We sell baby toys under our own brand and have them made by contract factories. For next year's range we need a seated robot for babies from six months, worked by the child's hands, which answers with clicks, sound and light.

1. Volume: 150,000 a year.
2. Play: the head turns. One control on the head changes its face through four expressions, which we draw; the face must show at least 44 mm wide and 32 mm high. Both arms turn, click and stay where they are left. One foot is pushed, the other pulled, and both return by themselves. The belly button lights up. There is something soft on top to grab.
3. Effort: no action needs more than 8 N.
4. Size at rest, head facing forward: at most 185 mm high, 120 mm wide and 110 mm deep, to suit our shelf tray.
5. Mass: at most 250 g with cells. It stays seated on a 10 degree slope, whichever way it faces.
6. Safety to EN 71-1: whatever a child can grip takes a pull of 90 N and a twist of 0.34 N m. The toy survives drops from 850 mm. Nothing that comes off may fit the small-parts cylinder, 31.7 mm across.
7. Power: 3 V from household cells, 0.8 W at most. Parents change the cells with an ordinary screwdriver, and can choose off, quiet or loud.
8. Assembly: the line is often staffed by people new to the product. A plug in the wrong socket, or a part on the wrong side or the wrong way round, should not fit.
9. Cost: we aim at 6.50 US dollars ex works, packed, without cells.

## Design

**What a baby's hands ask for**

1. *Loads.* Every gripped piece must hold 90 N and 0.34 N m. A fall brings 0.22 kg × 9.81 × 0.85 m = 1.8 J. So gripped pieces are caught behind walls or held by screws and welds; none relies on glue.

2. *No motors.* The child moves every joint. A motor would take its share of the 0.8 W and the 6.50 dollars, and would fight the child's hand.

**A high head on a low seat**

3. *Cells on the floor.* The head is heavy and sits high, so two AAA cells lie at the bottom. AA cells are 4 mm thicker. The sliders run only 0.2 above the cell bay, so the legs would rise too, and about 23 g more would leave little of the 250 g. The seat rests on two rear pads and both heels. I estimate the centre of mass 64 up and 23 inside the nearest tipping edge: atan(23/64) = 20 degrees.

**Four faces from one stroke**

4. *A drum.* A sliding strip of four 44 mm pictures is 176 long, in a toy 120 wide. A flap shows only two. A drum of 32 radius carries four faces behind a window 49 by 36. The window's rim stands 0.6 off the drum, which keeps fingers out.

5. *Lever, pawl and ratchet.* A lever fixed to the drum would turn the face back on its return. Instead a pawl drives a four-toothed ratchet: 16 degrees of slack, 90 of drive and 4 past the face make the 110 degree stroke.

6. *Detent.* A sprung plunger bears on a four-pointed star with no flat on its points, so the drum always settles on a face. Near a point the star asks 4.0 N × 0.73 × 8.5 mm = 25 N mm and the return spring 32. At 35 mm up the lever that is 1.6 N, before friction. The ratchet's square is 8.5 wide and the star's 7.1: swapped, they hold the drum's halves 1.9 apart.

7. *Lever stops and web.* 90 N at 40 mm up the paddle puts 90 × 40 / 13.8 = 260 N on a stop. The stops therefore sit on the helmet under the hub, and the pawl is spared this load unless the drum is held. Above the hub the gap between paddle and helmet would widen to 16 and could catch a finger, so a web on the lever fills it, less than 1 off the helmet.

**Turning the head without twisting its wires**

8. *Neck.* Slip contacts would allow endless turning, but they cost more and wear. I use a hollow neck with stops at 90 degrees each way. An acetal ring keyed in the neck keeps the head on, meets the stop and carries 21 click teeth. One corner of its square is cut, so it fits one way only.

9. *Loop.* A soft loop alone could stretch out of its hole. It is moulded over an ABS core, whose 23 by 17 flange lies under the crown.

**Limbs**

10. *Arms.* Each stub passes between the torso shells into an acetal wheel with 14 teeth. Equal stubs would let a left arm into the right shoulder. So the left stub is 9 across, and the right one 10 at its root and 8 at its end: the wrong arm lies at least 1.8 too high, and the back won't close. The wheel's screw bites 5.4 into the stub and takes the outward pull. A stop on the wheel, 6.5 from the axis, would take 0.34 / 0.0065 = 52 N through a small key. So the forearm stops against the helmet instead.

11. *Feet.* One slider serves both legs, turned over for the second, with its spring on the other side of the fixed post. This saves a mould. The spring gives 0.54 N/mm: 2.8 N at rest, 5.0 N pushed by 4, and 6.0 N pulled by 6. Against 90 N the pulled leg's shoulder bears on 1.2 × 3.6 mm, or 21 MPa.

**Belly and supply**

12. *Belly.* The lens is 25 across and would fit the small-parts cylinder, so ears hold it from behind. Two legs in channels keep it from cocking. It presses a silicone key, which closes at 1.1 of the 1.5 travel. A hard push goes through the lamp board to its screws and two posts on the back.

13. *Electrics.* Two cells in series give 3 V. Speaker and lamps take 0.23 + 0.025 A, or 0.77 W. Five leaf switches, the belly key and a tilt switch feed one controller. A three-position slide switch sets off, quiet and loud. The plugs have 8, 7, 3 and 2 ways, so each fills only its own socket.

**Making**

At 150,000 a year moulds repay themselves.

- Shells, lever, ear, limbs, drum: injection-moulded ABS, 2 thick, or 1.5 for drum, arms and feet. Polypropylene is cheaper but shrinks more, and the bearings have only 0.1 to 0.15 of play a side. Shells part through the shafts, so shafts are laid in.
- Lens: clear ABS.
- Drum, arms and feet: two halves each, with pins and a ridge for ultrasonic welding.
- Wheels, ratchet, star, pawl carrier, neck ring, sliders, clickers: moulded acetal, which slides on ABS without grease. Plunger: nylon.
- Loop and soles: moulded TPE. Key: pressed silicone on a bought carbon pill.
- Springs wound, battery contacts stamped, boards etched and soldered.
- Bought: speaker, switches, plugs, nut, door screw and 27 thread-forming screws, 24 of them 7 long and three 10. A length between these would be mixed up with them.

**Assembly and service**

1. Weld the drum round ratchet and star, and set the pawl carrier in the ratchet. Weld the arms and screw on their wheels. Close each foot round its sole and slider, in a welding nest of its own that leaves no room for the cams of a turned-over slider. The three long screws come counted out for each toy, and are driven through templates that bare only their holes.
2. Fill the front helmet with switch, plunger and drum. Screw the lever on through the drum; add ear, neck ring and loop; close the helmet.
3. Fit lens, lamp board, arm switches and clickers to the chest, and speaker and neck clicker to the back.
4. Fit nut, contacts, slide switch, legs, springs and foot switches to the base, then cover and main board.
5. Screw the chest to the base. Lay in arms and head from behind, push in the last three plugs, and close the back.
6. Fit cells and door.

Six screws open the back for repair. Welded limbs are replaced whole.

**Check against the brief**

1. Volume: moulded, pressed, wound and stamped pieces suit it.
2. Play: met in layout, with a 49 by 36 window. Lamps and controller are not drawn on the boards yet, so light and sound are to be tested. A stroke short of 61 degrees lets the face fall back. Missed in part for the arms: one may settle in the nearest notch, up to 13 degrees from where it was left. The buyer must say whether that will do; finer teeth would dull the click.
3. Effort: to be tested. Before friction the feet need up to 6.0 N and the lever 1.6 N; neck, arms and belly are not worked out.
4. Size: met, 165 high, 109 wide and about 96 deep.
5. Mass about 220 g and slope about 20 degrees, both estimates: to be tested.
6. Pull, twist, drop and small parts: to be tested. The slider's rails are the point to watch, at an estimated 36 MPa with 90 N down on the pulled-out shoe. So are the two belly posts, only 2.6 across, which stand free for 11 before they join the screw tubes; their stress under a hard push must be worked out first.
7. Power: screwdriver and settings met, 3 V missed with cells of 44.3 mm or less, on which the leaves don't press. 0.8 W is missed too: with the controller the toy draws up to 0.27 A, and 0.27 × 3 V = 0.81 W. The speaker's 0.23 A must come down, and the whole be measured on fresh cells.
8. Assembly: met for the neck ring, the lever, the arms, the ratchet and the star, and by its welding nest for the slider. Missed for the plugs: a narrow plug can enter a wide socket. Each plug needs a pitch of its own, and the board a new layout, as the sockets already stand along 31 of its 34. A short screw can still enter a long one's hole, where it bites only 2.3; a long one left over then shows the slip, as the templates keep it out of the short ones' holes, some of which are deep enough for it. Missed also for the lens, which fits upside down, the shoulder wheels, which fit back to front, and the soles, which fit either foot. One ear of the lens and its slot must grow wider, the wheels need a rim on one face, wider than the teeth, so that their screwing nest takes them only one way round, and each foot's nest must admit only its own sole's pattern. Clickers and leaf switches fit turned over too: two opposite corners of their square ends must be cut, and those of their seats filled.
9. Cost: not costed; pieces, moulds and labour must be priced before release. Hand drive and shared sliders, foot halves, wheels and clickers serve it.

Two more weak spots. Fingers can come between forearm and helmet. A lug on each shoulder ball must stop the arm while a finger still has room. Pulled at the fingertips, 32 from its axis, the arm loads that lug with 90 × 0.032 = 2.9 N m, so ball and shoulder must grow wider; their room under the helmet is still to be checked. The battery leaves only just touch a 44.3 mm cell as formed, so shorter cells need them set further in. Their bend has to press on the shortest AAA cell and still spring back from the longest.

The model below doesn't have the lamps, the controller, the plugs' pitches, the lens's wider ear, the wheels' rims, the cut corners of clickers and leaf switches, the lugs or the new battery leaves yet. They hold up its release, as they alter moulds, contacts or the board.

design.py (build123d, millimetres) builds the pieces and their assembly, and ends with product, the parts list, where each made piece names the folder of its shop programs. Its other words: bodies: what moves as one, the first standing still; joins: how the copies of a body hold; joints: a tree, each at 0 in the pose drawn; holds_by: the pair that keeps a setting, or hand, or load; flexible: thin and springy; stops: copies that meet at the end of a range; followers: pushed along until they touch; springs: their two ends; cables: drawn only; order: each copy with the way it comes from, and how far; show: about six seconds of the product at work; pushed: stays until it is moved on; bends: pressed aside as the other moves; limbs: a latch, tab or flap that bends as part of its piece; yearly: how many are made in a year; spec: the ratings, loads, sizes and flows of such a product; drives: what moves each axis. Part 1 of 3:

FILE: design.py
"""Seated sensory robot for babies: a turning head with a face drum, two clicking arms, a pushed and a pulled foot, a lit belly button."""
import math
from functools import cache

from build123d import *


# ---- Mouldings
WALL = 2.0
THIN = 1.5  # wall of the drum, arms, feet and lens
RIB = 1.2
DRAFT, LEAST_DRAFT = 0.8, 0.6
PLAY = 0.15  # a side, in moulded bearings and guides
GRIP, CRUSH = 0.06, 0.1  # interference of a plug, and of each crush rib
LIP_H, LIP_T = 1.2, 0.9  # step joint between shells
SCREW_D, PILOT_D, CLEAR_D = 2.3, 1.8, 2.6  # thread-forming screws
BOSS_D, WELL_D, TUBE_D = 4.6, 5.0, 7.2  # boss, well for the head and the tube round it
PIN_D, PIN_H, PIN_BOSS_D = 1.6, 2.0, 3.8  # pins that locate welded halves
DIRECTOR = (0.6, 0.35)  # width and height of the ridge that melts into an ultrasonic weld
LEAD = 0.5  # lead-in chamfers

# ---- Skeleton
SEAM_Z = 19  # level seam and leg axes
NECK_Z = 68.2
EAR_Z = 103.5
HEAD_YAW = 17
NECK_SWING = 90  # each way
LEVER_SWING = 110
LEG_SPLAY = 37
PUSH, PULL = 4, 6  # travel of the left and the right foot
SHOULDER = (30.9, 58.7)  # x and z of the ball's centre
SHOULDER_TILT = 30
ARM_SWING = {1: (-175.5, 58), -1: (-178.5, 54.5)}  # left and right; at each end the forearm lies against the helmet
LENS_AT = (-25, 49.7)  # y and z of the rim's centre
LENS_TILT = 18
LENS_TRAVEL = 1.5

# ---- Helmet, about the middle of the ear axis
HELMET_A, HELMET_R = 43.3, 38
EAR_X, CROWN_Z, CHIN_Z = 38, 36.1, NECK_Z + PLAY - EAR_Z
WINDOW = (24.7, 18.1, 3.1, 3.9)  # half width, half height, fullness above and below
BEVEL = (28.4, 21.4, 3, 3.6)
WINDOW_DIP, BEVEL_R = 5, 2
HELMET_SCREW, HELMET_BOSS_Y = (31.3, 15), 6.85  # x and z, four times; how far the bosses end before the seam
WEB_X = 28.6  # webs that carry the drum
NECK_D, NECK_END_Z = 15.5, 63.6  # hollow spigot
NECK_ROOT_D, NECK_ROOT_Z = 19, 66.2  # the spigot's thicker root
NECK_KEY, NECK_KEY_CUT, NECK_LEDGE = 5.5, 1.2, 2.1  # half diagonal, cut corner and depth of the square that keys the click ring one way
WIRE_CLIPS = [(-28.6, -25.3, 39), (-23.5, -29, 31), (-18, -31.85, 23), (-12.5, -32.7, 0)]  # x, z and slope of the slots that keep the lever's wires against the wall
WIRE_RAMP = [(-5, -35), (-9.5, -33.3), (-9.5, -32), (-5, -32)]  # x and z of their way down into the neck
CHIN_PAD = [(6.5, -34), (10, -32.2), (17, -31.4), (25, -28.4), (25, -36), (6.5, -36)]  # x and z of the thickening on each side of the neck
STOP_R, STOP_X, STOP_ANGLE = (12, 15.6), 43.3, 180 - LEVER_SWING  # the helmet's two stops under the hub: radii and top; the lever's stop between them
SPRING_SPUR = [(37, 9.6), (39.9, 9.6), (42, 11.5), (42, 12.5), (37, 12.5)]  # x and z of the ramp that takes the spring's leg
HUB_RIBS, COIL_SEAT, COIL_GAP = 6, (6.9, 39.7), (294, 336)  # the ring round the spring: radius, and the rim that backs its fixed leg; the angles of the gap for its other leg
PARK_POST = [(6.9, -0.5), (6.9, -6.1), (8.45, -3.6), (8.45, -0.5)]  # across and along the spring's fixed leg

# ---- Face drum and its ratchet
DRUM_A, DRUM_R, DRUM_X = 42, 32, 27
JOURNAL_D = 10
WHEEL_X = (29.7, 33.1)  # ratchet and detent wheel
STAR_R = (4.8, 8.5)  # root and points of the detent wheel
PLUNGER_X, PLUNGER_D, PLUNGER_L, PLUNGER_BORE = 31.6, 4.4, 12, (9.1, 21.2)  # the last: mouth and floor, from the drum's axis
PLUNGER_NOSE, PLUNGER_FLOOR, PLUNGER_SEAT, PLUNGER_LIFT = (0.6, 2.5), 3.6, 4.95, 3.5  # the nose's radius and length; its tip in a root, and its rise to a point
PLUNGER_GROOVE = (1.3, 0.4)  # width and depth: sinks the gate's vestige below the face that slides
DETENT_SPRING = (0.3, 2.4, 18, 17.5, PLUNGER_BORE[1] - PLUNGER_SEAT - PLUNGER_FLOOR)  # wire, outside, active coils, free and fitted length
SPIGOT_D, SPIGOT_L = 7, 1.6  # centres the pawl carrier in the ratchet
RATCHET_R, RATCHET_ROOT_R = 7, 5.7
RATCHET_KEY, STAR_KEY = 6, 5  # half diagonals of the two wheels' squares; swapped, they keep the drum's halves apart
FACES = 4
CARRIER_X = (33.5, 35.7, 46)  # back, flange and end of the sleeve
CARRIER_R, PAWL_T, SLEEVE_D = 8.8, 1.1, 9.5
PAWL_ANGLE, PAWL_HEAD, PAWL_GAP, OVERTRAVEL = 270, 4.2, 1, 4  # the hook's face, its head's length, the gap to the lug behind it; degrees past a face
PAWL_LUG = [(-7.1, -2.6), (-8.4, -4.2), (-7, -7.2)]  # y and z of the lug's back
CAM_R, CAM_LIFT, CAM_ANGLES = 9.4, 1, (66, 100, 118)  # the switch's cam: the pawl's root, the top and the foot of its ramp; it closes once the drum is past a point
LEVER_KEY_D, LEVER_KEY_FLAT, LEVER_KEY_X = 6.6, 2.5, 37.5
COIL_WIRE, COIL_R, COIL_PITCH, COIL_LEGS, COIL_X = 0.8, 6, 0.95, (9.6, 12.5), 39.2  # lever spring, with its fixed and its moving leg
COIL_START, COIL_ANGLE, COIL_PRELOAD = 138, 2304, 45

# ---- Lever, ear and loop
HUB_R, HUB_X = 18.1, 53
PADDLE_T = 6.4
PADDLE = [(52.6, 14), (53.6, 21), (55.9, 29), (57.2, 37), (56.2, 42), (53, 45), (48, 46.3), (43, 46.7), (39.6, 45.3), (38.3, 41.5)]  # distance from the middle, z
BUMPS = [(50.6, 39.4), (44.4, 40), (51.8, 32.4), (47, 32.9), (42.2, 33.4), (48.9, 25.8), (43, 26.4)]
PADDLE_ROOT = [(13.6, 21, 38.6, 52.4), (16, 15.2, 38.6, 52.4), (18.4, 10.2, 38.6, 52.5), (20.8, 7.3, 38.6, 53), (23.2, 6.1, 38.6, 53.6)]  # z, thickness, from and to the middle
PADDLE_POCKET = [(41.2, 18.8), (50.2, 18.8), (54.2, 37), (53.2, 40.8), (50.6, 42.7), (43, 43.7), (41.2, 42)]
PADDLE_WEB, PADDLE_WEB_T = [(39.6, 20.4), (37.5, 20.4), (33, 25.7), (28, 30), (28.2, 31.6), (39.6, 41.2)], 2.4  # keeps fingers out of the wedge between paddle and helmet
BUMP_R, BUMP_H = 2.5, 1.4
EAR = [(38.2, 17.7), (39.5, 18.6), (41.1, 17.1), (42.6, 16.5), (44.1, 16.4), (45.2, 14.3), (47.3, 12.4), (49.9, 7.4), (51.3, 0)]  # x, radius
EAR_STEM, EAR_LUG = (13, 16), (1.7, 10)  # stem in y and z; lugs' height and width
LOOP_Z, LOOP_HALF, LOOP_END_R = 12.6, (17.6, 8.3), 7.6  # middle line of the loop, over the collar's underside
LOOP_W, LOOP_T = 8.6, 6.6
COLLAR = [(12.7, 0), (12, 3.8), (9.9, 7.1), (5.5, 8.9), (0, 9.5)]  # radius, z
ANCHOR_BLADE, ANCHOR_PLATE, ANCHOR_FLANGE = (17, 3, 6.8), (21, 16, 1.5), (23, 17, 1.4)  # the loop's hard core: x, y and z of each part
ANCHOR_EYE, ANCHOR_EYE_AT = (5, 2.6), (3.6, 3.2)  # the soft collar runs through two of these

# ---- Torso and base
TORSO = [(19, 1.8), (24, 3), (28.7, 6.5), (31.7, 12.2), (32.9, 21), (32.4, 27.5), (31, 34), (28.4, 42), (25.3, 50), (22.1, 58), (20.1, 63), (18.3, 66.4), (16, NECK_Z)]  # radius, z
SOCKET = [(35.9, 9.3, 9.3), (34.4, 11, 10.8), (31.7, 13.5, 12.3), (28.2, 16.6, 13.3), (23, 20.6, 13.6)]  # along the leg, half width, half height
SHOULDER_FACE = -6.8  # along the shoulder axis from the ball's centre
SHOULDER_COLLAR, COLLAR_W, COLLAR_T = -12.6, 13, 1.4  # inner bearing
SHOULDER_BOSS_R = 7
STUB_D, STUB_FLOOR, STUB_PLAY = 9, 2.7, 0.1  # with the floor of the ball it bears a sideways pull on the forearm; its bore follows its draft
STUBS = {1: [(STUB_D, SHOULDER_COLLAR)], -1: [(10, -9), (8, SHOULDER_COLLAR)]}  # diameter and end of each step, left and right; neither arm lies in the other's shoulder
LENS_R, LENS_CROWN = 12.6, 3.4
LENS_BACK_Y, LENS_EAR_X, LENS_EAR_W, LENS_EAR_T, LENS_DRAFT = -14.5, 14.6, 7, 1.4, 1.6
LENS_LEG_X, LENS_LEG_Y = 13.3, -9.5  # inner face and end of the two legs that keep it from cocking
LENS_CHANNEL_Y = -10.5  # the legs' channels end ahead of the shoulders' leaves
BOARD_POSTS = ((11, 13.6), (57.4, 59.9))  # x and z of the back's two posts behind the lamp board
LENS_COLLAR = [(-3.5, 11, 10.5), (0, 14, 14), (1.2, 15.4, 15.6), (3.5, 16.8, 16.4), (7, 18.3, 16.3), (11, 19, 15)]  # depth, half width, half height
LENS_RINGS = (2.8, 5.4, 8)
BIB = [(0, 31.7), (7.5, 32.6), (13, 35.3), (17.5, 38.8), (21.5, 41.1), (25, 42.4), (29, 42.8)]  # x, z
RIVET = (18.1, 42.4)
GROOVE_W, GROOVE_DEPTH = 0.5, 0.3
TORSO_SCREWS = [(s * x, z) for x, z in ((14.2, 63), (24, 30.5)) for s in (1, -1)]
BASE_SCREWS = [(0, -22.5), (11, 20.1), (-11, 20.1)]
LUG_H, LUG_TIE_Z = 8.5, {-1: 36.6, 1: 32.5}  # lugs for these; a rib ties each to the lens guide or the speaker's seat
PADS = [(17.5, 17.5), (-17.5, 17.5)]  # it sits on these and its heels
NECK_FLANGE_R, NECK_FLANGE_Z = (9, 10.3), 60.6  # click ring
NECK_TEETH, NECK_TEETH_R, NECK_TEETH_Z, NECK_BORE_D = 21, 8.7, 56.2, 5.7  # the bore passes the lever's plug
NECK_RIBS = [(-13, -7.6), (-4.3, -3.1), (-0.6, 0.6), (3.1, 4.3), (7.6, 13)]  # x of the ribs between the neck's two bearings
SPEAKER_AT = (18.3, 41.5)  # y of the rim and z
CLAMP_X, CLAMP_Y = 18.7, 13.5
GRILLE_D, GRILLE_PITCH = 2.3, 3.5

# ---- Arms, about the ball's centre: x forward, y down and out, z along the shoulder axis
BALL = [(6.5, -6.5), (7.4, -3.5), (7.7, 0), (7, 3.6), (4.9, 6.1), (2.3, 7)]  # radius, z
NUB_H = 8.7
UPPER_ARM, UPPER_ARM_HALF, UPPER_ARM_DIP = (2.2, 4.8), (9, 6.2), 62
ELBOW, FOREARM_DIP = (5.2, 9.7), 1.5
FOREARM = [(0, 0), (1.2, 3.7), (5, 7.1), (11.5, 8.9), (17, 8), (19.4, 6.8), (20.3, 5.8)]  # along it, radius; a flat cuff frees the fingers from the mould
FINGER_ROOT, FINGER_KNUCKLE, FINGER_TIP = (19.8, 3.9), (22.8, 4), (25, 2.7)  # along the forearm, off its axis
FINGERS = {1: [(-30, 3), (62, 2.3)], -1: [(152, 2.2)]}  # outer and inner half: angle from the shoulder axis, radius
ARM_PINS, ARM_RIB = (7.5, 13.5), 1  # pins along the forearm; the ribs from the shoulder to the first
STUB_END, STUB_KEY = -15.2, (6.8, 4.8)  # the key's diameter and flats
CLICK_R, CLICK_DEPTH, LOBES, WHEEL_W = 6.5, 1, 14, 4  # a notch lies near each end of the swing

# ---- Feet, about the leg axis: -y is outward
SOLE_R, SOLE_LEAN = 59.5, 2
FOOT = [(0, 27.2), (7.5, 26.5), (13.4, 24.3), (17.3, 19.1), (18.7, 11.1), (18.2, 1.7), (16.4, -6.8), (13.2, -13.4), (7.6, -17.8), (0, -19.1)]  # x, z; the heel stands on the floor
FOOT_ROWS = [(0, 2.9, 0), (0.7, 1.4, 0), (2, 0.3, 0), (4, 0, 0), (6.3, 0.25, 0), (8.6, 0.9, 0), (11.5, 1.5, 0.1), (14, 1.6, 0.32), (15.8, 1.2, 0.62), (17, 0.5, 0.9), (18, 0, 1)]  # depth, inset, share of the stem's circle
FOOT_LINE = 8.6  # depth of the line round the shoe
STEM_D, STEM_END_R = 16.5, 26
PAD_INSET, PAD_PROUD, PAD_FLANGE = 4.1, 0.7, (1.7, 3.2)
FOOT_PINS, FOOT_PIN_DEPTH, PAD_LUG = (15, -9.6), 8.2, (3, 7.4)  # z of the two pin bosses, which pass through the sole's lugs; these, thick and wide
RINGS = [(-7.7, 14, 3.7), (4.5, 13.8, 5.9), (-4.6, 4.4, 4.5), (6.7, 0.8, 4.2), (-5.9, -5, 3.1), (1.5, -7.5, 3.2)]  # x, z, outer radius
WAVES, WAVE_PITCH, WAVE_Z, WAVE_SWING = (8.3, 10.4, 11.4, 10.4, 8.3), 6.2, -7.6, 1.1
BEAD_R = 0.95
SLIDER_R, SLIDER_W, SLIDER_H = (7.2, 8.7, 24), 12, 6.8  # inner end and the window's ends
SLIDER_Z, SLIDER_BEVEL = 1, (2.6, 8.5)  # over the leg's axis; the corner that clears the other slider
TONGUE_W, TONGUE_SLOT, TONGUE_R, FOOT_WEB_R = 9, 3, 41.2, 39.4
WING_T, WING_W, WING_R = 3.6, 11.8, 31  # the cams are as thick
CAM_H, CAMS = 1.4, ((SLIDER_R[0], 10.4, 13.2), (18, 16.4, 13.9))  # each cam's back, and the top and the foot of its ramp; the second's back stops the pulled leg
NOSE_R, NOSE_GAP, LEAF_SKEW = 13.6, 0.35, 15  # where a leg's switch lies
LEG_SPRING = (0.45, 5, 8, 17, 11.8)  # wire, outside, active coils, free and fitted length
SPRING_PAD, CURB_H, CURBS = (15, 19.7), 1.6, {1: (7, 20.3), -1: (9.6, 20.3)}  # along the leg: ribs that keep a spring level, and the cover's outer and inner side guide

# ---- Battery bay for two IEC R03 (AAA) cells, and what lies on it
CELL_D, CELL_L, CELL_Y, CELL_Z = 10.3, 44.3, (-3.4, 7.4), 9.6
BAY_X, BAY_Y, BAY_TOP, DECK_Z, BAY_WALL = 24.3, (-9, 13), 15, 16.4, 1.8
DOOR_T, DOOR_LEDGE, DOOR_TAB_X, DOOR_TAB_W, DOOR_DRAFT = 1.5, 0.8, 13, 5.2, 5
DOOR_SCREW_Y, DOOR_EAR_D, DOOR_EAR_Z, RETAINER_Z, NUT_Z = 18, 8, 5.6, 8.1, 9.3
CONTACT_T, CONTACT_R, CONTACT_W, CONTACT_PEG_X, CONTACT_PEG_D = 0.25, 1.2, 4, 18.4, 2
CONTACT_BENDS, CONTACT_TIP = (98, 35), 2
CONTACT_PAD, CONTACT_TAG_Y, CONTACT_TAG_D = (16.4, 20.4, 2.4), 4.8, 1  # the pad's two x and its margin in y; the hole for the wire
COVER_Z, COVER_T = 23.6, 2.2
COVER_SCREWS = [(s * x, y) for x, y in ((13.8, 4.2), (21.4, -10.2)) for s in (1, -1)]  # behind and beside each slider
COVER = [(3.2, 21.2), (5, 10.6), (22, 10.6), (22, -6.6), (24.6, -8), (24.6, -12.4), (20.2, -13.6), (18.6, -12.6), (8.8, -19.6), (1.9, -18.2), (1.9, -14.4)]  # half of it; the switch's wires stand in the open notch at the front
SWITCH_AT = (-13.9, 10.5)  # y and z of the slide switch's back
CAP, CAP_WING = (3.8, 3.4), 12.2

# ---- Clickers, leaf switches and boards
LEAF_L, CLICKER_T, CLICKER_W, CLICKER_NOSE, EYE = 15, 1.3, 3.6, 1.7, 5
CLICK_PRELOAD, CLICKER_GAP = 0.35, 0.5  # the tip stands off the switch, which so closes half way up a tooth
STACK_T, BLADE_T, BLADE_W = 3.2, 0.15, 3
EYE_PLAY, CHEEK_T, CHEEK_LEAD = 0.03, 1, 0.3  # a side, between an eye and its cheeks; their thickness and lead-in
LEAF_INSET = 0.5  # a shoulder's leaves lie inboard of the wheel's middle, clear of the collar
NECK_CLICKER_DIP = 17
BOARD_T = 1.6
MAIN_BOARD, MAIN_BOARD_Z, MAIN_BOARD_HOLES, MAIN_BOARD_RESTS = (34, 23), 29.6, [(9, -6.5), (-9, -6.5)], [(9, 5.5), (-9, 5.5)]
LAMP_BOARD, LAMP_BOARD_Z, LAMP_BOARD_HOLES = (26, 28), 46, [(9.5, -10.8), (-9.5, -10.8)]
KEY_D, KEY_H, KEY_PEG_X, KEY_PRELOAD, KEY_TRAVEL = 11, 4.6, 4.4, 0.35, 1.1
BOARD_HOLE_D, KEY_PEG_D, WIRE_D = 2.6, 1.5, 0.8
LAMP_PADS = [(x, -4.4) for x in (-2.5, 0, 2.5)]  # for the wires: lamps, ground, key
SOCKETS = {"upper": (8, (-3, 8.5), 0), "base": (7, (13.8, 2.5), 90), "lever": (2, (-13.3, 8.5), 0), "speaker": (3, (7.8, 8.5), 0)}  # ways, place and turn; no two plugs are alike
TILT_AT = (-12.8, -0.3)

# ---- Bought units
ZH_PITCH, ZH_W, ZH_H, ZH_PLUG_H = 1.5, 3.5, 4.5, 6  # JST ZH
TILT_D, TILT_H = 5.2, 11.5
TAG_L, TAG_Y, TAG_Z, TAG_STEP = 1.7, 0.8, 1.9, 0.3  # a leaf switch's solder tags
SPEAKER_D, SPEAKER_H, SPEAKER_RIM, SPEAKER_RIM_H, SPEAKER_TRAY, SPEAKER_FLOOR, SPEAKER_CUP, SPEAKER_VENT = 28, 5, 2, 0.6, 2.6, 22, 13.5, 2.2
SWITCH_L, SWITCH_W, SWITCH_H, SWITCH_LEVER, SWITCH_TRAVEL = 10.6, 4.4, 4.5, (2, 1.5, 4), 4
SWITCH_PINS, SWITCH_PIN_L, SWITCH_PEGS = (-3, -1, 1, 3), 3.2, (-5.1, 5.1)
NUT_FLATS, NUT_H, DOOR_SCREW_D, DOOR_SCREW_L = 5, 2, 2.5, 8  # ISO 4032 and ISO 7045, M2.5
PILL_D, PILL_T = 3, 0.5  # the key's carbon contact
RETAINER = (5, 0.5)  # keeps the screw in the door

# ---- Places that follow from these
FORWARD, BACK, UP, DOWN = (0, -1, 0), (0, 1, 0), (0, 0, 1), (0, 0, -1)
FLOOR_Z = TORSO[0][1]
HEAD = Location((0, 0, EAR_Z), (0, 0, HEAD_YAW))
COLLAR_Z = CROWN_Z + 0.1
LEG = {s: Location((0, 0, SEAM_Z), (0, 0, s * LEG_SPLAY)) for s in (1, -1)}  # 1 is the robot's left
SOLE = Plane((0, -SOLE_R + 0.3, 0), (1, 0, 0), (0, -math.cos(math.radians(SOLE_LEAN)), -math.sin(math.radians(SOLE_LEAN))))
ARM = {s: Plane((s * SHOULDER[0], 0, SHOULDER[1]), (0, -1, 0), (s * math.cos(math.radians(SHOULDER_TILT)), 0, math.sin(math.radians(SHOULDER_TILT)))) for s in (1, -1)}
FOREARM_AT = Location((*ELBOW, 0), (0, 0, FOREARM_DIP))
LENS = Plane((0, *LENS_AT), (1, 0, 0), (0, -math.cos(math.radians(LENS_TILT)), math.sin(math.radians(LENS_TILT))))
LAMP_BOARD_Y = LENS_BACK_Y + LENS_TRAVEL
CLICK_Y = CLICK_R - CLICK_DEPTH - CLICK_PRELOAD + CLICKER_NOSE  # from a wheel's axis to its clicker's face
NECK_CLICK_Y = CLICK_Y + NECK_TEETH_R - CLICK_R
LEVER_LEAF_Y = CAM_R - CAM_LIFT
PAWL_TIP_R = RATCHET_ROOT_R + 0.25
LEVER_X = EAR_X + 2 * PLAY
FLOOR_T = THIN  # under a screw's head


def polar(radius, angle):
    return radius * math.cos(math.radians(angle)), radius * math.sin(math.radians(angle))


def inset(points, by):
    """The points of an outline, moved to the left of its run."""
    out = []
    for k, (x, y) in enumerate(points):
        a, p, b = Vector(points[max(k - 1, 0)]), Vector(x, y), Vector(points[min(k + 1, len(points) - 1)])
        run = sum(((q - r).normalized() for q, r in ((p, a), (b, p)) if q != r), Vector()).normalized()
        out.append((x - by * run.Y, y + by * run.X))
    return out


def rod(start, end, d, draft=DRAFT):
    """A round boss or core pin, d across at its start, widening by its draft toward its end."""
    run = Vector(end) - Vector(start)
    at = Plane(start, z_dir=run)
    if not draft:
        return Solid.make_cylinder(d / 2, run.length, at)
    return Solid.make_cone(d / 2, d / 2 + run.length * math.tan(math.radians(draft)), run.length, at)


def pilot(mouth, way, depth):
    """The cored hole for a thread-forming screw."""
    return rod(mouth, Vector(mouth) + Vector(way) * depth, PILOT_D + 0.1, -LEAST_DRAFT)


def pin_hole(mouth, way):
    return rod(mouth, Vector(mouth) + Vector(way) * 5, PIN_D + 0.05, -DRAFT)


def prism(points, at, length, draft=DRAFT):
    """A polygon on the plane `at`, drawn out over length and widening by its draft."""
    near = Wire.make_polygon([Vector(p) for p in points])
    far = near.offset_2d(abs(length) * math.tan(math.radians(draft)), Kind.INTERSECTION) if draft else near
    if not draft:
        return at * Solid.extrude(Face(near), (0, 0, length))
    corners = [min((Vector(v) for v in far.vertices()), key=lambda v: (v - Vector(p)).length) for p in points]
    return at * Solid.make_loft([near, Wire.make_polygon([c + Vector(0, 0, length) for c in corners])], ruled=True)


def block(x, y, z, along="z", draft=0.0):
    """A box between two values on each axis. On the axis `along` it widens by its draft from the first value to the second."""
    spans = {"x": x, "y": y, "z": z}
    start, end = spans.pop(along)
    (u0, u1), (v0, v1) = (sorted(span) for span in spans.values())
    grow = abs(end - start) * math.tan(math.radians(draft))
    ends = [[(u, v) for u, v in ((u0 - g, v0 - g), (u1 + g, v0 - g), (u1 + g, v1 + g), (u0 - g, v1 + g))] for g in (0, grow)]
    k = "xyz".index(along)
    return Solid.make_loft([Wire.make_polygon([(*p[:k], at, *p[k:]) for p in corners]) for corners, at in zip(ends, (start, end))], ruled=True)


def about(middle, width):
    return middle - width / 2, middle + width / 2


def clipped(parts, room):
    """Bosses and ribs, ended inside a shell's wall."""
    return [part & room for part in parts]


def led_in(body, way, size=LEAD):
    """The body with a chamfer round the end that looks along `way`."""
    with BuildPart() as part:
        add(body)
        chamfer(part.faces().filter_by(Axis((0, 0, 0), way)).sort_by(Axis((0, 0, 0), way))[-1].outer_wire().edges(), size)
    return part.part


def funnel(mouth, way, d, size=LEAD):
    """The lead-in of a hole that runs along `way`."""
    return rod(Vector(mouth) + Vector(way) * (size + 0.1), Vector(mouth) - Vector(way) * 0.1, d - 0.2, 45)


def director(path, way):
    """The energy director along a seam; it is drawn as moulded, and melts into the other half."""
    width, height = DIRECTOR
    with BuildPart() as ridge:
        with BuildSketch(Plane(path @ 0, way, path % 0)):
            Polygon((height, 0), (-height / 3, width * 2 / 3), (-height / 3, -width * 2 / 3), align=None)
        sweep(path=path)
    return ridge.part


def seam_edges(body, way):
    """The edges of the flat side of a half body, each a little short of its corners."""
    face = body.faces().filter_by(Axis((0, 0, 0), way)).sort_by(SortBy.AREA)[-1]
    return [edge.trim(0.4 / edge.length, 1 - 0.4 / edge.length) for edge in face.outer_wire().edges() if edge.length > 2]


def sector(radii, angles, at, length):
    """A part of a ring on the plane `at`, drawn out over length."""
    (r0, r1), (a0, a1) = radii, angles
    with BuildPart() as part:
        with BuildSketch(at):
            with BuildLine():
                for r in radii:
                    CenterArc((0, 0), r, a0, a1 - a0)
                for a in angles:
                    Line(polar(r0, a), polar(r1, a))
            make_face()
        extrude(amount=length)
    return part.part


def lobed(radius, lobes):
    """A click wheel's outline: rounded teeth with no land between them, the first notch on +x."""
    with BuildSketch() as wheel:
        Polygon(*(polar(radius + 0.15 if k % 2 else radius - CLICK_DEPTH - 0.2, k * 180 / lobes) for k in range(2 * lobes)), align=None)
        fillet(wheel.vertices(), 0.4)
    return wheel.sketch


def leaf_seat(at, depth, cheeks):
    """The boss and two close cheeks that take the eye of a clicker or a leaf switch, and keep it from swinging; the leaf lies on `at`, along x."""
    gap, top = EYE + 2 * EYE_PLAY, cheeks + CHEEK_LEAD
    room = [block(about(0, 2 * EYE), about(0, gap), z, "z", flare) for z, flare in (((0, top), 0), ((cheeks, top + 1), 45), ((0, -depth), -LEAST_DRAFT))]
    return [at * rod((0, 0, 0), (0, 0, -depth), BOSS_D),
            at * block(about(0, 3), about(0, gap + CHEEK_T), (0, -depth), "z", DRAFT),
            *(at * (block(about(0, EYE), (0, s * (gap / 2 + CHEEK_T)), (top, -depth), "z", LEAST_DRAFT) - room) for s in (1, -1))]


WHEEL_AT = {s: ARM[s].offset(SHOULDER_COLLAR - PLAY - WHEEL_W / 2 - LEAF_INSET).origin for s in (1, -1)}
SHOULDER_LEAF = {s: Plane(WHEEL_AT[s] + Vector(0, -CLICK_Y - CLICKER_T - STACK_T, -LEAF_L), (0, 0, 1), (0, 1, 0)) for s in (1, -1)}
NECK_LEAF = Plane((polar(LEAF_L, NECK_CLICKER_DIP)[0], NECK_CLICK_Y + CLICKER_T, NECK_TEETH_Z + 2 - polar(LEAF_L, NECK_CLICKER_DIP)[1]),
                  (polar(-1, NECK_CLICKER_DIP)[0], 0, polar(1, NECK_CLICKER_DIP)[1]), (0, -1, 0))
LEVER_LEAF = Plane((-HELMET_SCREW[0], -LEVER_LEAF_Y - STACK_T, -HELMET_SCREW[1]), (0, 0, 1), (0, 1, 0))
LEG_LEAF = {s: LEG[s] * Pos(s * (SLIDER_W / 2 + NOSE_GAP), -NOSE_R) * Rot(0, 0, -s * LEAF_SKEW) * Location(Plane((s * STACK_T, LEAF_L, SLIDER_Z), (0, -1, 0), (-s, 0, 0))) for s in (1, -1)}
# x, z, y of the boss's face and y of the tube's end
HELMET_SCREWS = [(s * HELMET_SCREW[0], t * HELMET_SCREW[1], *((-LEVER_LEAF_Y - STACK_T, -LEVER_LEAF_Y) if s == t == -1 else (-HELMET_BOSS_Y, -HELMET_BOSS_Y))) for s, t in ((1, 1), (-1, -1), (1, -1), (-1, 1))]


# ======== Head

def barrel(a, r, half_length, arc=360):
    """An ellipsoid about X, cut square at both ends; an arc of 180 gives its front half."""
    end = math.degrees(math.acos(half_length / a))
    with BuildPart() as body:
        with BuildSketch(Plane.XZ):
            with BuildLine():
                add(Edge.make_ellipse(a, r, start_angle=end, end_angle=180 - end))
                rim = r * math.sin(math.radians(end))
                Polyline((half_length, rim), (half_length, 0), (-half_length, 0), (-half_length, rim))
            make_face()
        revolve(axis=Axis.X, revolution_arc=arc)
    return body.part


@cache
def helmet_body(wall=0.0):
    """The front half of the helmet's skin, or of the room `wall` under it."""
    with BuildPart() as body:
        add(barrel(HELMET_A - wall, HELMET_R - wall, EAR_X - wall + 1, 180))
        add(block(about(0, 2 * (EAR_X - wall)), (0, -HELMET_R - 1), (CHIN_Z + wall, CROWN_Z - wall), "y", -DRAFT), mode=Mode.INTERSECT)
    return body.part


def window_funnel(grow=0.0):
    """The bevel from the helmet's skin down to the drum, run out both ways."""
    def on_barrel(outline, a, r, turn):
        c, s = polar(1, turn)
        x, z = (math.copysign(abs(v) ** (2 / outline[2 + (s < 0)]), v) * (half + grow) for v, half in zip((c, s), outline))
        return Vector(x, -math.sqrt(r * r * (1 - x * x / a / a) - z * z), z)

    turns = [90 + 360 * k / 32 for k in range(32)]
    turns = [t - 9 * math.sin(math.radians(4 * t)) for t in turns]
    lines = [(on_barrel(WINDOW, DRUM_A + 0.6, DRUM_R + 0.6, t), on_barrel(BEVEL, HELMET_A, HELMET_R, t)) for t in turns]
    rims = [Edge.make_spline([a + (b - a) * ((y - a.Y) / (b.Y - a.Y)) for a, b in lines], periodic=True, parameters=list(range(33))) for y in (-22.5 + grow, -HELMET_R - 1)]
    quarters = [Wire([rim.trim(k / 4, (k + 1) / 4) for k in range(4)]) for rim in rims]
    return Rot(WINDOW_DIP, 0, 0) * Solid.make_loft(quarters, ruled=True)


def helmet_lip(outer, inner):
    """The band of the seam that lies between two depths under the skin."""
    with BuildPart() as lip:
        with BuildSketch(Plane.XZ):
            Ellipse(HELMET_A - outer, HELMET_R - outer)
            Ellipse(HELMET_A - inner, HELMET_R - inner, mode=Mode.SUBTRACT)
            Rectangle(2 * WEB_X - 4 - outer * 2, 2 * HELMET_R, mode=Mode.INTERSECT)
            Rectangle(2 * (17.5 + outer), 2 * HELMET_R, mode=Mode.SUBTRACT)
        extrude(amount=LIP_H + (1 - outer) + 0.1)
    return lip.part


@cache
def helmet_half():
    """What both helmet shells share, drawn as the front one."""
    neck_end = NECK_END_Z - EAR_Z
    with BuildPart() as shell:
        add(helmet_body())
        add(helmet_body(WALL), mode=Mode.SUBTRACT)
        for s in (1, -1):  # webs for the drum's journals
            add(block(about(s * WEB_X, RIB), (0, -HELMET_R), about(0, 2 * HELMET_SCREW[1]), "y", LEAST_DRAFT) & helmet_body(WALL / 2))
            add(prism([(s * x, z) for x, z in CHIN_PAD], Plane.XZ.offset(LIP_H + 0.4), 20, LEAST_DRAFT) & helmet_body(WALL / 2))  # the wires run between the two shells' pads
        clip = block(about(0, RIB), (0, -14), (-2, 1.3), "y", LEAST_DRAFT) - block(about(0, 3), (0, -1.1), (-2, WIRE_D / 2 + 0.05))
        add([(Location((x, 0, z), (0, slope, 0)) * clip) & helmet_body(WALL / 2) for x, z, slope in WIRE_CLIPS])
        with BuildSketch(Plane.XY.offset(neck_end)):
            Circle(NECK_D / 2)
            split(bisect_by=Plane.XZ, keep=Keep.TOP)
        extrude(amount=CHIN_Z + 1 - neck_end)
        add(rod((0, 0, NECK_ROOT_Z - EAR_Z - 1), (0, 0, CHIN_Z + 1), NECK_ROOT_D, 0) & block(about(0, 22), (0, -11), (NECK_ROOT_Z - EAR_Z, 0), "y", -LEAST_DRAFT))
        add(block(about(0, 20), (0, -10), (neck_end - 1, neck_end + 0.01), "y", LEAST_DRAFT), mode=Mode.SUBTRACT)
        add(rod((0, 0, neck_end), (0, 0, CHIN_Z + 4), NECK_D - 2 * WALL, 0) & block(about(0, 20), (0, -10), (neck_end + NECK_LEDGE - 0.05, 0), "y", -LEAST_DRAFT), mode=Mode.SUBTRACT)
        add(prism([polar(NECK_KEY + 0.1, 90 * k) for k in range(4)], Plane.XY.offset(neck_end - 1), NECK_LEDGE + 1.5, 0), mode=Mode.SUBTRACT)
        add(rod((-WEB_X - 2, 0, 0), (WEB_X + 2, 0, 0), JOURNAL_D + 2 * PLAY, 0), mode=Mode.SUBTRACT)
        add(rod((-EAR_X + 3, 0, 0), (-EAR_X - 1, 0, 0), SLEEVE_D + 2 * PLAY, 0), mode=Mode.SUBTRACT)
        add(block(about(EAR_X - 1, 4), about(0, EAR_STEM[0] + 0.2), about(0, EAR_STEM[1] + 0.2)), mode=Mode.SUBTRACT)
        add(prism(WIRE_RAMP, Plane.XZ, 1.1, 0), mode=Mode.SUBTRACT)
        add(block(about(0, ANCHOR_BLADE[0] + 0.2), about(0, ANCHOR_BLADE[1] + 0.2), (CROWN_Z - 4, CROWN_Z + 1)), mode=Mode.SUBTRACT)
    return shell.part


def make_front_helmet():
    (inner, outer), (mouth, floor) = STOP_R, PLUNGER_BORE
    with BuildPart() as shell:
        add(helmet_half())
        add((window_funnel(1.9) & helmet_body(WALL / 2)) - barrel(DRUM_A + 0.6, DRUM_R + 0.6, DRUM_X + 3))
        add(window_funnel(), mode=Mode.SUBTRACT)
        fillet(shell.edges(Select.NEW).filter_by(lambda edge: edge.length > 10).sort_by(lambda edge: (edge @ 0.5).length)[-4:], BEVEL_R)
        add(helmet_lip(WALL / 2 - 0.05, WALL + 0.4), mode=Mode.SUBTRACT)
        for x, z, face, _ in HELMET_SCREWS:
            add(block(about(x, TUBE_D + 0.6), (face, 1), about(z, TUBE_D + 0.6), "y", DRAFT) & block(about(0, 2 * (WEB_X + 1.5)), (face, 1), about(0, 34)), mode=Mode.SUBTRACT)
            add(rod((x, face, z), (x, -HELMET_R, z), BOSS_D) & helmet_body(WALL / 2))
        add(clipped(leaf_seat(LEVER_LEAF, 14, 2)[1:], helmet_body(WALL / 2)))
        for x, z, face, _ in HELMET_SCREWS:
            add(pilot((x, face, z), FORWARD, max(6, 15 + face)), mode=Mode.SUBTRACT)
        # the plunger's guide, and the filled corner of the neck's key
        add(block((WEB_X, EAR_X - 1.3), (-mouth, -HELMET_R), about(0, PLUNGER_D + 2 * RIB), "y", LEAST_DRAFT) & helmet_body(WALL / 2))
        add([rod((PLUNGER_X, -mouth, 0), (PLUNGER_X, -floor, 0), PLUNGER_D + 0.2, -LEAST_DRAFT), funnel((PLUNGER_X, -mouth, 0), FORWARD, PLUNGER_D + 0.2, 0.3)], mode=Mode.SUBTRACT)
        add(block(about(0, 4), (NECK_KEY_CUT - NECK_KEY - 0.1, -NECK_KEY - 0.2), (NECK_END_Z - EAR_Z + 0.1, NECK_END_Z + NECK_LEDGE - EAR_Z - 0.15)))
        # under the lever: a long stop for each end of its swing, and the spur that lifts the spring's leg off the lever's parking post
        hub = rod((1 - EAR_X, 0, 0), (-HUB_X, 0, 0), 2 * outer, 0)
        add([block((2 - EAR_X, -STOP_X), (0, -outer), (s * inner, s * HUB_R), "y", -LEAST_DRAFT) & hub for s in (1, -1)])
        add(prism([(-x, z) for x, z in SPRING_SPUR], Plane.XZ, 3, -LEAST_DRAFT))
    return shell.part


def make_rear_helmet():
    with BuildPart() as shell:
        add(helmet_half().mirror(Plane.XZ))
        add(helmet_lip(WALL / 2 + 0.05, WALL / 2 + 0.05 + LIP_T))
        for x, z, _, end in HELMET_SCREWS:
            tube = rod((x, end, z), (x, HELMET_R, z), TUBE_D, LEAST_DRAFT)
            add([tube & helmet_body(WALL / 2).mirror(Plane.XZ), tube & block(about(x, 10), (end, 0), about(z, 10))])
            add(rod((x, end + FLOOR_T, z), (x, HELMET_R, z), WELL_D, LEAST_DRAFT), mode=Mode.SUBTRACT)
            add(rod((x, end, z), (x, end + FLOOR_T, z), CLEAR_D, 0), mode=Mode.SUBTRACT)
    return shell.part


@cache
def drum_body(wall=0.0):
    with BuildPart() as body:
        add(barrel(DRUM_A - wall, DRUM_R - wall, DRUM_X - wall + 1, 180))
        add(block(about(0, 2 * (DRUM_X - wall)), (0, -DRUM_R - 1), about(0, 80), "y", -DRAFT), mode=Mode.INTERSECT)
    return body.part


def make_drum_half(pins):
    """Half of the face drum; the seam lies between two faces. One half has the pins, the other their holes."""
    spots = [(s * 15, t * (DRUM_R - 6.5)) for s in (1, -1) for t in (1, -1)]
    with BuildPart() as half:
        add(drum_body())
        add(drum_body(THIN), mode=Mode.SUBTRACT)
        add([rod((x, 0, z), (x, -DRUM_R, z), PIN_BOSS_D) & drum_body(THIN / 2) for x, z in spots])
        add([prism([polar(key + 0.05, 90 * k) for k in range(4)], Plane.YZ.offset(x), DRUM_X, 0) for key, x in ((RATCHET_KEY, -DRUM_X - 1), (STAR_KEY, 1))], mode=Mode.SUBTRACT)
        if pins:
            a, r, end = DRUM_A - THIN / 2, DRUM_R - THIN / 2, DRUM_X - THIN / 2
            start = math.degrees(math.acos((end - 0.5) / a))
            seams = [Edge.make_ellipse(a, r, Plane.XZ, turn + start, turn + 180 - start) for turn in (0, 180)]
            seams += [Edge.make_line((s * end, 0, t * (RATCHET_KEY + 1)), (s * end, 0, t * (r * math.sin(math.radians(start)) - 1))) for s in (1, -1) for t in (1, -1)]
            add([director(seam, BACK) for seam in seams])
        for x, z in spots:
            if pins:
                add(rod((x, PIN_H, z), (x, 0, z), PIN_D - 0.2, 3))
            else:
                add(pin_hole((x, 0, z), FORWARD), mode=Mode.SUBTRACT)
    return half.part


def drum_stub(outline, key):
    """A wheel of this outline with one of the drum's journals, and a square with a head that the drum's halves close round."""
    with BuildPart() as stub:
        extrude(Plane.YZ.offset(-WHEEL_X[1]) * outline, amount=WHEEL_X[1] - WHEEL_X[0], dir=(1, 0, 0))
        add(rod((-WHEEL_X[0], 0, 0), (-DRUM_X - 0.05, 0, 0), JOURNAL_D, 0))
        add(prism([polar(key, 45 + 90 * k) for k in range(4)], Plane.YZ.offset(-DRUM_X - 0.05), THIN + 0.2, 0))
        add(rod((-DRUM_X + THIN + 0.15, 0, 0), (-DRUM_X + 2 * THIN + 0.15, 0, 0), 2 * key + 1.4, 0))
        add(rod((-DRUM_X + 5, 0, 0), (-WHEEL_X[1] - 1, 0, 0), WELL_D), mode=Mode.SUBTRACT)  # the way for the lever's screw and its driver, with a funnel at each end
        add(funnel((-DRUM_X + 2 * THIN + 0.15, 0, 0), (-1, 0, 0), WELL_D, 1), mode=Mode.SUBTRACT)
        add(led_in(rod((-WHEEL_X[1] - 1, 0, 0), (-WHEEL_X[1] + SPIGOT_L + 1, 0, 0), SPIGOT_D + 2 * PLAY, 0), (1, 0, 0), 1.2), mode=Mode.SUBTRACT)
    return stub.part


def make_detent_wheel():
    """A star with a root for each face. Its flanks rise at 36 degrees all the way, so the plunger always turns the drum to the nearest face."""
    root, point = STAR_R
    with BuildSketch() as wheel:
        with BuildLine():
            for a, s in ((k * 360 / FACES, s) for k in range(FACES) for s in (1, -1)):
                ThreePointArc(polar(root, a), polar(math.sqrt(root * point), a + s * 90 / FACES), polar(point, a + s * 180 / FACES))
        make_face()
        fillet(wheel.vertices(), 0.3)
    return drum_stub(wheel.sketch, STAR_KEY)


def make_plunger():
    """A hollow pin round the detent spring; its nose stands on the origin, and it runs along z."""
    (radius, nose), (groove_width, groove_depth) = PLUNGER_NOSE, PLUNGER_GROOVE
    shoulder = Vector(nose - radius, PLUNGER_D / 2)  # from the middle of the nose's ball
    slope = math.degrees(math.atan2(shoulder.Y, shoulder.X) - math.asin(radius / shoulder.length))
    with BuildPart() as plunger:
        with BuildSketch(Plane.XZ):
            with BuildLine():
                ball = CenterArc((0, radius), radius, -90, 90 - slope)
                Polyline(ball @ 1, (PLUNGER_D / 2, nose), (0, nose), (0, 0))
            make_face()
        revolve(axis=Axis.Z)
        add(rod((0, 0, nose), (0, 0, PLUNGER_L), PLUNGER_D, -LEAST_DRAFT))
        add(rod((0, 0, PLUNGER_FLOOR), (0, 0, PLUNGER_L), DETENT_SPRING[1] + 0.2, LEAST_DRAFT), mode=Mode.SUBTRACT)
        add([block((PLUNGER_D / 2 - groove_depth, PLUNGER_D), about(0, groove_width), (nose, end), "z", LEAST_DRAFT) for end in (0, PLUNGER_L)], mode=Mode.SUBTRACT)
    return plunger.part


def make_ratchet():
    """A tooth for each face; the pawl takes up its slack, then turns the drum by one face."""
    first = PAWL_ANGLE + LEVER_SWING - 360 / FACES - OVERTRAVEL
    with BuildSketch() as teeth:
        with BuildLine():
            for a in (first + k * 360 / FACES for k in range(FACES)):
                Line(polar(RATCHET_ROOT_R, a), polar(RATCHET_R, a))
                ThreePointArc(polar(RATCHET_R, a), polar(RATCHET_R - 0.45, a + 26), polar(RATCHET_ROOT_R, a + 52))
                ThreePointArc(polar(RATCHET_ROOT_R, a + 52), polar(RATCHET_ROOT_R, a + 70), polar(RATCHET_ROOT_R, a + 360 / FACES))
        make_face()
    return drum_stub(teeth.sketch, RATCHET_KEY)


def lever_key(grow, length):
    """The lever's boss with one flat, or its socket."""
    with BuildPart() as key:
        add(rod((-LEVER_KEY_X, 0, 0), (-LEVER_KEY_X - length, 0, 0), LEVER_KEY_D + grow, LEAST_DRAFT))
        add(block((-LEVER_KEY_X, -LEVER_KEY_X - length), (-LEVER_KEY_FLAT - grow / 2, 5), about(0, 10), "x", LEAST_DRAFT), mode=Mode.INTERSECT)
    return key.part


def make_pawl_carrier():
    """The lever's journal, with a cam for the leaf switch and a springy pawl round the ratchet.

    The pawl's arm only places its head: under load the head is drawn into the tooth and back onto a lug, which takes the force."""
    root, top, foot = CAM_ANGLES
    back, flange, end = CARRIER_X
    inner, face, tip = CARRIER_R - PAWL_T, -PAWL_HEAD - PAWL_GAP, -WHEEL_X[0] - 0.2
    lug = [(face, 0.5 - PAWL_TIP_R), *PAWL_LUG, (face, -inner - 0.2)]
    with BuildPart() as carrier:
        add(led_in(rod((-flange, 0, 0), (-end, 0, 0), SLEEVE_D, -LEAST_DRAFT), (-1, 0, 0), 0.4))
        with BuildSketch(Plane.YZ.offset(-flange)):
            Circle(inner - 0.5)
            Polygon((0, 0), polar(inner, foot), *lug[2:], align=None)
            with Locations((face, lug[0][1])):
                Rectangle(2 * CARRIER_R, CARRIER_R, align=(Align.MIN, Align.MAX), mode=Mode.SUBTRACT)
        extrude(amount=flange - back)
        add(sector((4, inner + 0.1), (root, foot), Plane.YZ.offset(-flange), flange - back))
        with BuildSketch(Plane.YZ.offset(-flange)):
            with BuildLine():
                CenterArc((0, 0), inner, root, foot - root)
                CenterArc((0, 0), CAM_R, root, top - root)
                Line(polar(inner, root), polar(CAM_R, root))
                Polyline(polar(CAM_R, top), polar(CAM_R - CAM_LIFT - 0.1, foot), polar(inner, foot))
            make_face()
            Polygon(*lug, align=None)
        extrude(amount=flange + tip)
        with BuildSketch(Plane.YZ.offset(tip)):
            with BuildLine():
                heel = (-PAWL_HEAD, -math.sqrt(CARRIER_R ** 2 - PAWL_HEAD ** 2))
                Polyline(polar(inner, PAWL_ANGLE), polar(PAWL_TIP_R, PAWL_ANGLE), (-PAWL_HEAD, -PAWL_TIP_R), heel)
                ThreePointArc(heel, (CARRIER_R, 0), polar(CARRIER_R, root + 3))
                Line(polar(CARRIER_R, root + 3), polar(inner, root + 3))
                ThreePointArc(polar(inner, root + 3), (inner, 0), polar(inner, PAWL_ANGLE))
            make_face()
        extrude(amount=-WHEEL_X[1] + 0.1 - tip)
        add(led_in(rod((-back, 0, 0), (-back + SPIGOT_L, 0, 0), SPIGOT_D, 0), (1, 0, 0), 0.3))
        add(lever_key(0.15, 10), mode=Mode.SUBTRACT)
        add(rod((-LEVER_KEY_X + FLOOR_T, 0, 0), (-back + SPIGOT_L, 0, 0), WELL_D), mode=Mode.SUBTRACT)
        add(rod((-back, 0, 0), (-end, 0, 0), CLEAR_D, 0), mode=Mode.SUBTRACT)
    return carrier.part

def hub_body(wall=0.0):
    with BuildPart() as hub:
        with BuildSketch():
            with BuildLine():
                top = (-HUB_X + wall, HUB_R - 0.5 - wall)
                Polyline((-HUB_X - 1.4 + wall, 0), (-LEVER_X + wall, 0), (-LEVER_X + wall, HUB_R - wall), top)
                TangentArc((-HUB_X - 1.4 + wall, 0), top, tangent=(0, 1))
            make_face()
            fillet(vertices().sort_by_distance(top)[0], 2.6 - wall)
        revolve(axis=Axis.X)
    return hub.part


def paddle_outline():
    with BuildSketch(Plane.XZ) as outline:
        with BuildLine():
            edge = [(-x, z) for x, z in PADDLE]
            Spline(edge, tangents=((-0.1, 1), (0, -1)), tangent_scalars=(1, 1))
            Polyline(edge[-1], (edge[-1][0], edge[0][1]), edge[0])
        make_face()
    return outline.sketch


def make_lever():
    (inner, outer), (seat, rim), floor = STOP_R, COIL_SEAT, -HUB_X - 1
    with BuildPart() as paddle:
        extrude(paddle_outline(), amount=PADDLE_T / 2, both=True)
        fillet([e for e in paddle.edges() if abs(e.center().Y) > 3 and e.center().Z > PADDLE[0][1] + 1], 2.2)
        with Locations(*[(-x, -PADDLE_T / 2 + BUMP_R - BUMP_H, z) for x, z in BUMPS]):
            Sphere(BUMP_R, rotation=(0, 0, 90))
    with BuildPart() as root:  # the paddle flows into the hub
        for z, thick, inner_x, outer_x in PADDLE_ROOT:
            with BuildSketch(Plane.XY.offset(z)):
                with Locations((-(inner_x + outer_x) / 2, 0)):
                    RectangleRounded(outer_x - inner_x, thick, 2.3)
        loft()
    with BuildPart() as lever:
        add(hub_body())
        add(paddle.part)
        add(root.part)
        add(led_in(led_in(prism([(-x, z) for x, z in PADDLE_WEB], Plane.XZ.offset(-PADDLE_WEB_T / 2), PADDLE_WEB_T, 0), FORWARD), BACK))
        # hollow at the back
        add(prism([(-x, z) for x, z in PADDLE_POCKET], Plane.XZ.offset(PADDLE_T / 2 - 2.6), -2 * PADDLE_T, 3), mode=Mode.SUBTRACT)
        add(hub_body(WALL), mode=Mode.SUBTRACT)
        add(led_in(lever_key(0, HUB_X - LEVER_KEY_X), (1, 0, 0), 0.7))
        # ribs that carry the boss, a ring that centres the spring and keeps its leg on the helmet's spur, the post on which that leg waits, wound, until the lever is on, and the hollow stop that drives its other leg
        mouth, first, last = Plane.YZ.offset(-LEVER_X - 0.3), 270.2, 269.8 + STOP_ANGLE
        ring = lambda x, near, far: rod((x, 0, 0), (floor, 0, 0), 2 * far, LEAST_DRAFT) - rod((x, 0, 0), (floor, 0, 0), 2 * near, -LEAST_DRAFT)
        wedge = lambda a, b, draft: prism([(0, 0), polar(30, a), polar(30, b)], mouth, floor + LEVER_X, draft)
        inside = [Rot(k * 360 / HUB_RIBS, 0, 0) * block((-CARRIER_X[2] - 0.3, floor), (2, HUB_R), about(0, RIB), "x", LEAST_DRAFT) for k in range(HUB_RIBS)]
        inside += [ring(-rim, seat, seat + RIB) - wedge(*COIL_GAP, -LEAST_DRAFT), Rot(COIL_START, 0, 0) * prism(PARK_POST, mouth, floor + LEVER_X, LEAST_DRAFT)]
        inside += [ring(mouth.origin.X, inner, HUB_R) & led_in(wedge(first, last, LEAST_DRAFT), (1, 0, 0))]
        add(clipped(inside, hub_body(WALL / 2)))
        add(prism([polar(r, a) for r, turns in ((inner + 1.3, (9, 22, 35, 48, 61)), (outer + 0.2, (62, 48, 35, 22, 8))) for a in (first + turn for turn in turns)], mouth, LEVER_X - HUB_X + WALL + 0.6, -LEAST_DRAFT), mode=Mode.SUBTRACT)
        add(pilot((-LEVER_KEY_X, 0, 0), (-1, 0, 0), 13), mode=Mode.SUBTRACT)
    return lever.part


def coil_path():
    """The lever spring's middle line, about z: a leg, the coils and a leg."""
    coils = Edge.make_helix(COIL_PITCH, COIL_PITCH * COIL_ANGLE / 360, COIL_R, lefthand=True)
    first, last = (Vector((coils % k).X, (coils % k).Y).normalized() * leg for k, leg in enumerate(COIL_LEGS))
    return [Edge.make_line(coils @ 0 - first, coils @ 0), coils, Edge.make_line(coils @ 1, coils @ 1 + last)]


def make_lever_spring():
    path = Wire(coil_path())
    with BuildPart() as spring:
        with BuildSketch(Plane(path @ 0, z_dir=path % 0)):
            Circle(COIL_WIRE / 2)
        sweep(path=path)
    return spring.part


def ear_body(wall=0.0):
    with BuildPart() as body:
        with BuildSketch():
            with BuildLine():
                if wall:
                    Spline([(EAR[0][0] - 1, 17.6 - wall), (42, 16.6 - wall), (46.4 - wall / 2, 13.2 - wall * 0.8), (50 - wall, 6.6), (EAR[-1][0] - wall, 0)], tangents=((1, -0.1), (0, -1)), tangent_scalars=(1, 1))
                    Polyline((EAR[-1][0] - wall, 0), (EAR[0][0] - 1, 0), (EAR[0][0] - 1, 17.6 - wall))
                else:
                    ThreePointArc(*EAR[:3])
                    Line(*EAR[2:4])
                    ThreePointArc(EAR[3], (EAR[4][0] + 0.1, EAR[4][1] - 0.3), EAR[5])
                    Spline(EAR[5:], tangents=((1, -0.6), (0, -1)), tangent_scalars=(1, 1))
                    Polyline(EAR[-1], (EAR[0][0], 0), EAR[0])
            make_face()
        revolve(axis=Axis.X)
    return body.part


def make_ear():
    (deep, high), (lug_h, lug_w) = EAR_STEM, EAR_LUG
    inside = EAR_X - WALL - 0.2
    with BuildPart() as ear:
        add(ear_body())
        add(ear_body(WALL), mode=Mode.SUBTRACT)
        # a hollow stem with two lugs that hook behind the helmet's wall
        add(block((inside - lug_h, EAR[0][0]), about(0, deep - 0.1), about(0, high - 0.1), "x", DRAFT))
        add(block((EAR[0][0], 52), about(0, deep), about(0, high), "x", DRAFT) & ear_body(WALL / 2))
        add(block((EAR[0][0], 52), about(0, deep + 2 * lug_h + 0.2), about(0, lug_w + 0.2), "x", DRAFT) & ear_body(WALL / 2))
        add(block((inside - lug_h, inside), about(0, deep + 2 * lug_h), about(0, lug_w), "x"))
        bore = block((inside - lug_h, 52), about(0, deep - 2 * RIB), about(0, high - 2 * RIB), "x", -DRAFT)
        add([bore & ear_body(WALL + 0.1), bore & block((30, EAR[0][0]), about(0, 30), about(0, 30))], mode=Mode.SUBTRACT)
    return ear.part


def slot_body(length, width, z):
    with BuildPart() as body:
        with BuildSketch(Plane.XY.offset(z[0])):
            SlotOverall(length, width)
        extrude(amount=z[1] - z[0])
    return body.part


def make_loop_anchor():
    """The hard core of the loop: a plate over the crown and a flange under it, on a blade with two eyes. The collar's underside is z = 0."""
    wide, thick, high = ANCHOR_BLADE
    under = -WALL - 0.25
    with BuildPart() as anchor:
        add(block(about(0, wide), about(0, thick), (under - 0.5, high)))
        fillet(anchor.edges().filter_by(Axis.Y).group_by(Axis.Z)[-1], 2)
        for (length, width, t), z in ((ANCHOR_PLATE, 0), (ANCHOR_FLANGE, under - ANCHOR_FLANGE[2])):
            add([slot_body(length, width, (z - 1, z + t + 1)) & block(about(0, length + 2), (0, s * width), (z, z + t), "y", -DRAFT) for s in (1, -1)])
        with BuildSketch(Plane.XZ):
            with Locations(*[(s * ANCHOR_EYE_AT[0], ANCHOR_EYE_AT[1]) for s in (1, -1)]):
                SlotOverall(*ANCHOR_EYE)
        extrude(amount=thick, both=True, mode=Mode.SUBTRACT)
    return anchor.part


def loop_body():
    """The ridged ring on its domed collar, with the anchor's room still filled."""
    (half_x, half_z), w, t = LOOP_HALF, LOOP_W / 2, LOOP_T / 2
    centre = half_x - LOOP_END_R
    long_r = (centre ** 2 + half_z ** 2 - LOOP_END_R ** 2) / (2 * (half_z - LOOP_END_R))
    meet = math.degrees(math.asin(centre / (long_r - LOOP_END_R)))
    with BuildPart() as loop:
        for (x, z), radius, start, arc in (((centre, 0), LOOP_END_R, meet - 90, 180 - 2 * meet), ((0, half_z - long_r), long_r, 90 - meet, 2 * meet),
                                           ((-centre, 0), LOOP_END_R, 90 + meet, 180 - 2 * meet), ((0, long_r - half_z), long_r, 270 - meet, 2 * meet)):
            out = Vector(polar(1, start)[0], 0, polar(1, start)[1])
            with BuildSketch(Plane(Vector(x, 0, LOOP_Z + z) + out * radius, out, out.cross(Vector(0, 1, 0)))):
                with BuildLine():  # three ridges on each side
                    ThreePointArc((-w, 0), (-w + 0.75, t - 1.5), (-1.4, t - 0.9))
                    ThreePointArc((-1.4, t - 0.9), (0, t), (1.4, t - 0.9))
                    ThreePointArc((1.4, t - 0.9), (w - 0.75, t - 1.5), (w, 0))
                    mirror(about=Plane.XZ)
                make_face()
            revolve(axis=Axis((x, 0, LOOP_Z + z), (0, -1, 0)), revolution_arc=arc)
        add(block(about(0, 30), about(0, 30), (-6, 0.3)), mode=Mode.SUBTRACT)
        with BuildSketch(Plane.YZ):
            with BuildLine():
                Spline(COLLAR, tangents=((-0.05, 1), (-1, 0)), tangent_scalars=(1, 1))
                Polyline(COLLAR[-1], (0, COLLAR[0][1]), COLLAR[0])
            make_face()
        revolve(axis=Axis.Z)
        add([block(about(0, 30), (0, s * 15), (-6, 0), "y", DRAFT) for s in (1, -1)], mode=Mode.SUBTRACT)  # flush with the anchor's plate
    return loop.part


def make_loop():
    with BuildPart() as loop:
        add(loop_body())
        add(make_loop_anchor(), mode=Mode.SUBTRACT)
    return loop.part


def make_neck_ring():
    """Keyed in the helmet's spigot. Its flange keeps the head on, the wide half of it meets the stop, and the teeth rattle."""
    low, high = NECK_FLANGE_R
    spread = 180 - NECK_SWING - math.degrees(math.asin(RIB / high))
    with BuildPart() as ring:
        with BuildSketch(Plane.XY.offset(NECK_TEETH_Z)):
            add(lobed(NECK_TEETH_R, NECK_TEETH), rotation=90 - HEAD_YAW)
        extrude(amount=NECK_FLANGE_Z - NECK_TEETH_Z)
        add(rod((0, 0, NECK_FLANGE_Z), (0, 0, NECK_END_Z - 0.05), 2 * low, 0))
        add(sector((low - 1, high), (-90 - spread, -90 + spread), Plane.XY.offset(NECK_FLANGE_Z), NECK_END_Z - 0.05 - NECK_FLANGE_Z))
        add(prism([*(polar(NECK_KEY, 90 * k) for k in range(3)), *((s * NECK_KEY_CUT, NECK_KEY_CUT - NECK_KEY) for s in (-1, 1))], Plane.XY.offset(NECK_END_Z - 0.05), NECK_LEDGE + 0.1, 0))
        add(rod((0, 0, NECK_END_Z + NECK_LEDGE + 0.05), (0, 0, NECK_END_Z + NECK_LEDGE + WALL), NECK_D - 2 * WALL - 0.3, 0))
        add(rod((0, 0, NECK_FLANGE_Z + 0.3), (0, 0, NECK_TEETH_Z), 2 * NECK_TEETH_R - 5, 2), mode=Mode.SUBTRACT)
        add(rod((0, 0, NECK_END_Z + NECK_LEDGE + WALL), (0, 0, NECK_TEETH_Z), NECK_BORE_D), mode=Mode.SUBTRACT)
    return ring.part


# ======== Torso

def torso_line(wall):
    line = inset(TORSO, wall)
    return [(line[0][0], FLOOR_Z + wall), *line[1:-1], (line[-1][0] - wall / 4, NECK_Z - wall)]


@cache
def pear(wall=0.0):
    """The plain body from the seat to the neck, or the room `wall` under its skin."""
    line = torso_line(wall)
    with BuildPart() as body:
        with BuildSketch(Plane.YZ):
            with BuildLine():
                Spline(line, tangents=((1, 0.1), (-1, 0.45)), tangent_scalars=(1, 1))
                Polyline(line[-1], (0, line[-1][1]), (0, line[0][1]), line[0])
            make_face()
        revolve(axis=Axis.Z)
    return body.part


def socket(side, wall=0.0):
    with BuildPart() as bulge:
        for r, across, high in SOCKET:
            with BuildSketch(LEG[side] * Plane.XZ.offset(r - wall * 1.1).location):
                Ellipse(high - wall * 0.8, across - wall * 0.45, rotation=-90)
        loft()
    return bulge.part


def shoulder_boss(side, wall=0.0):
    top = SHOULDER_BOSS_R - wall * 0.65
    return ARM[side] * Solid.make_cone(top, top + 3.4, 7, Plane((0, 0, SHOULDER_FACE - wall * 0.9), (1, 1, 0), (0, 0, -1)))


def torso_skin():
    """The pear with its leg sockets, shoulder bosses and lens collar."""
    with BuildPart() as skin:
        add(pear())
        for s in (1, -1):
            add(socket(s))
            fillet(skin.edges(Select.NEW), 3)
            add(shoulder_boss(s))
            fillet(skin.edges(Select.NEW), 2.5)
        for depth, across, high in LENS_COLLAR:
            with BuildSketch(LENS.offset(-depth)):
                Ellipse(high, across, rotation=-90)
        loft()
        fillet(skin.edges(Select.NEW), 1.5)
        add(LENS * Solid.make_cone(LENS_R + 1, LENS_R + 16.4, 5, Plane((0, 0, 0.05), (0, 1, 0), (0, 0, 1))), mode=Mode.SUBTRACT)  # the scoop under it
    return skin.part
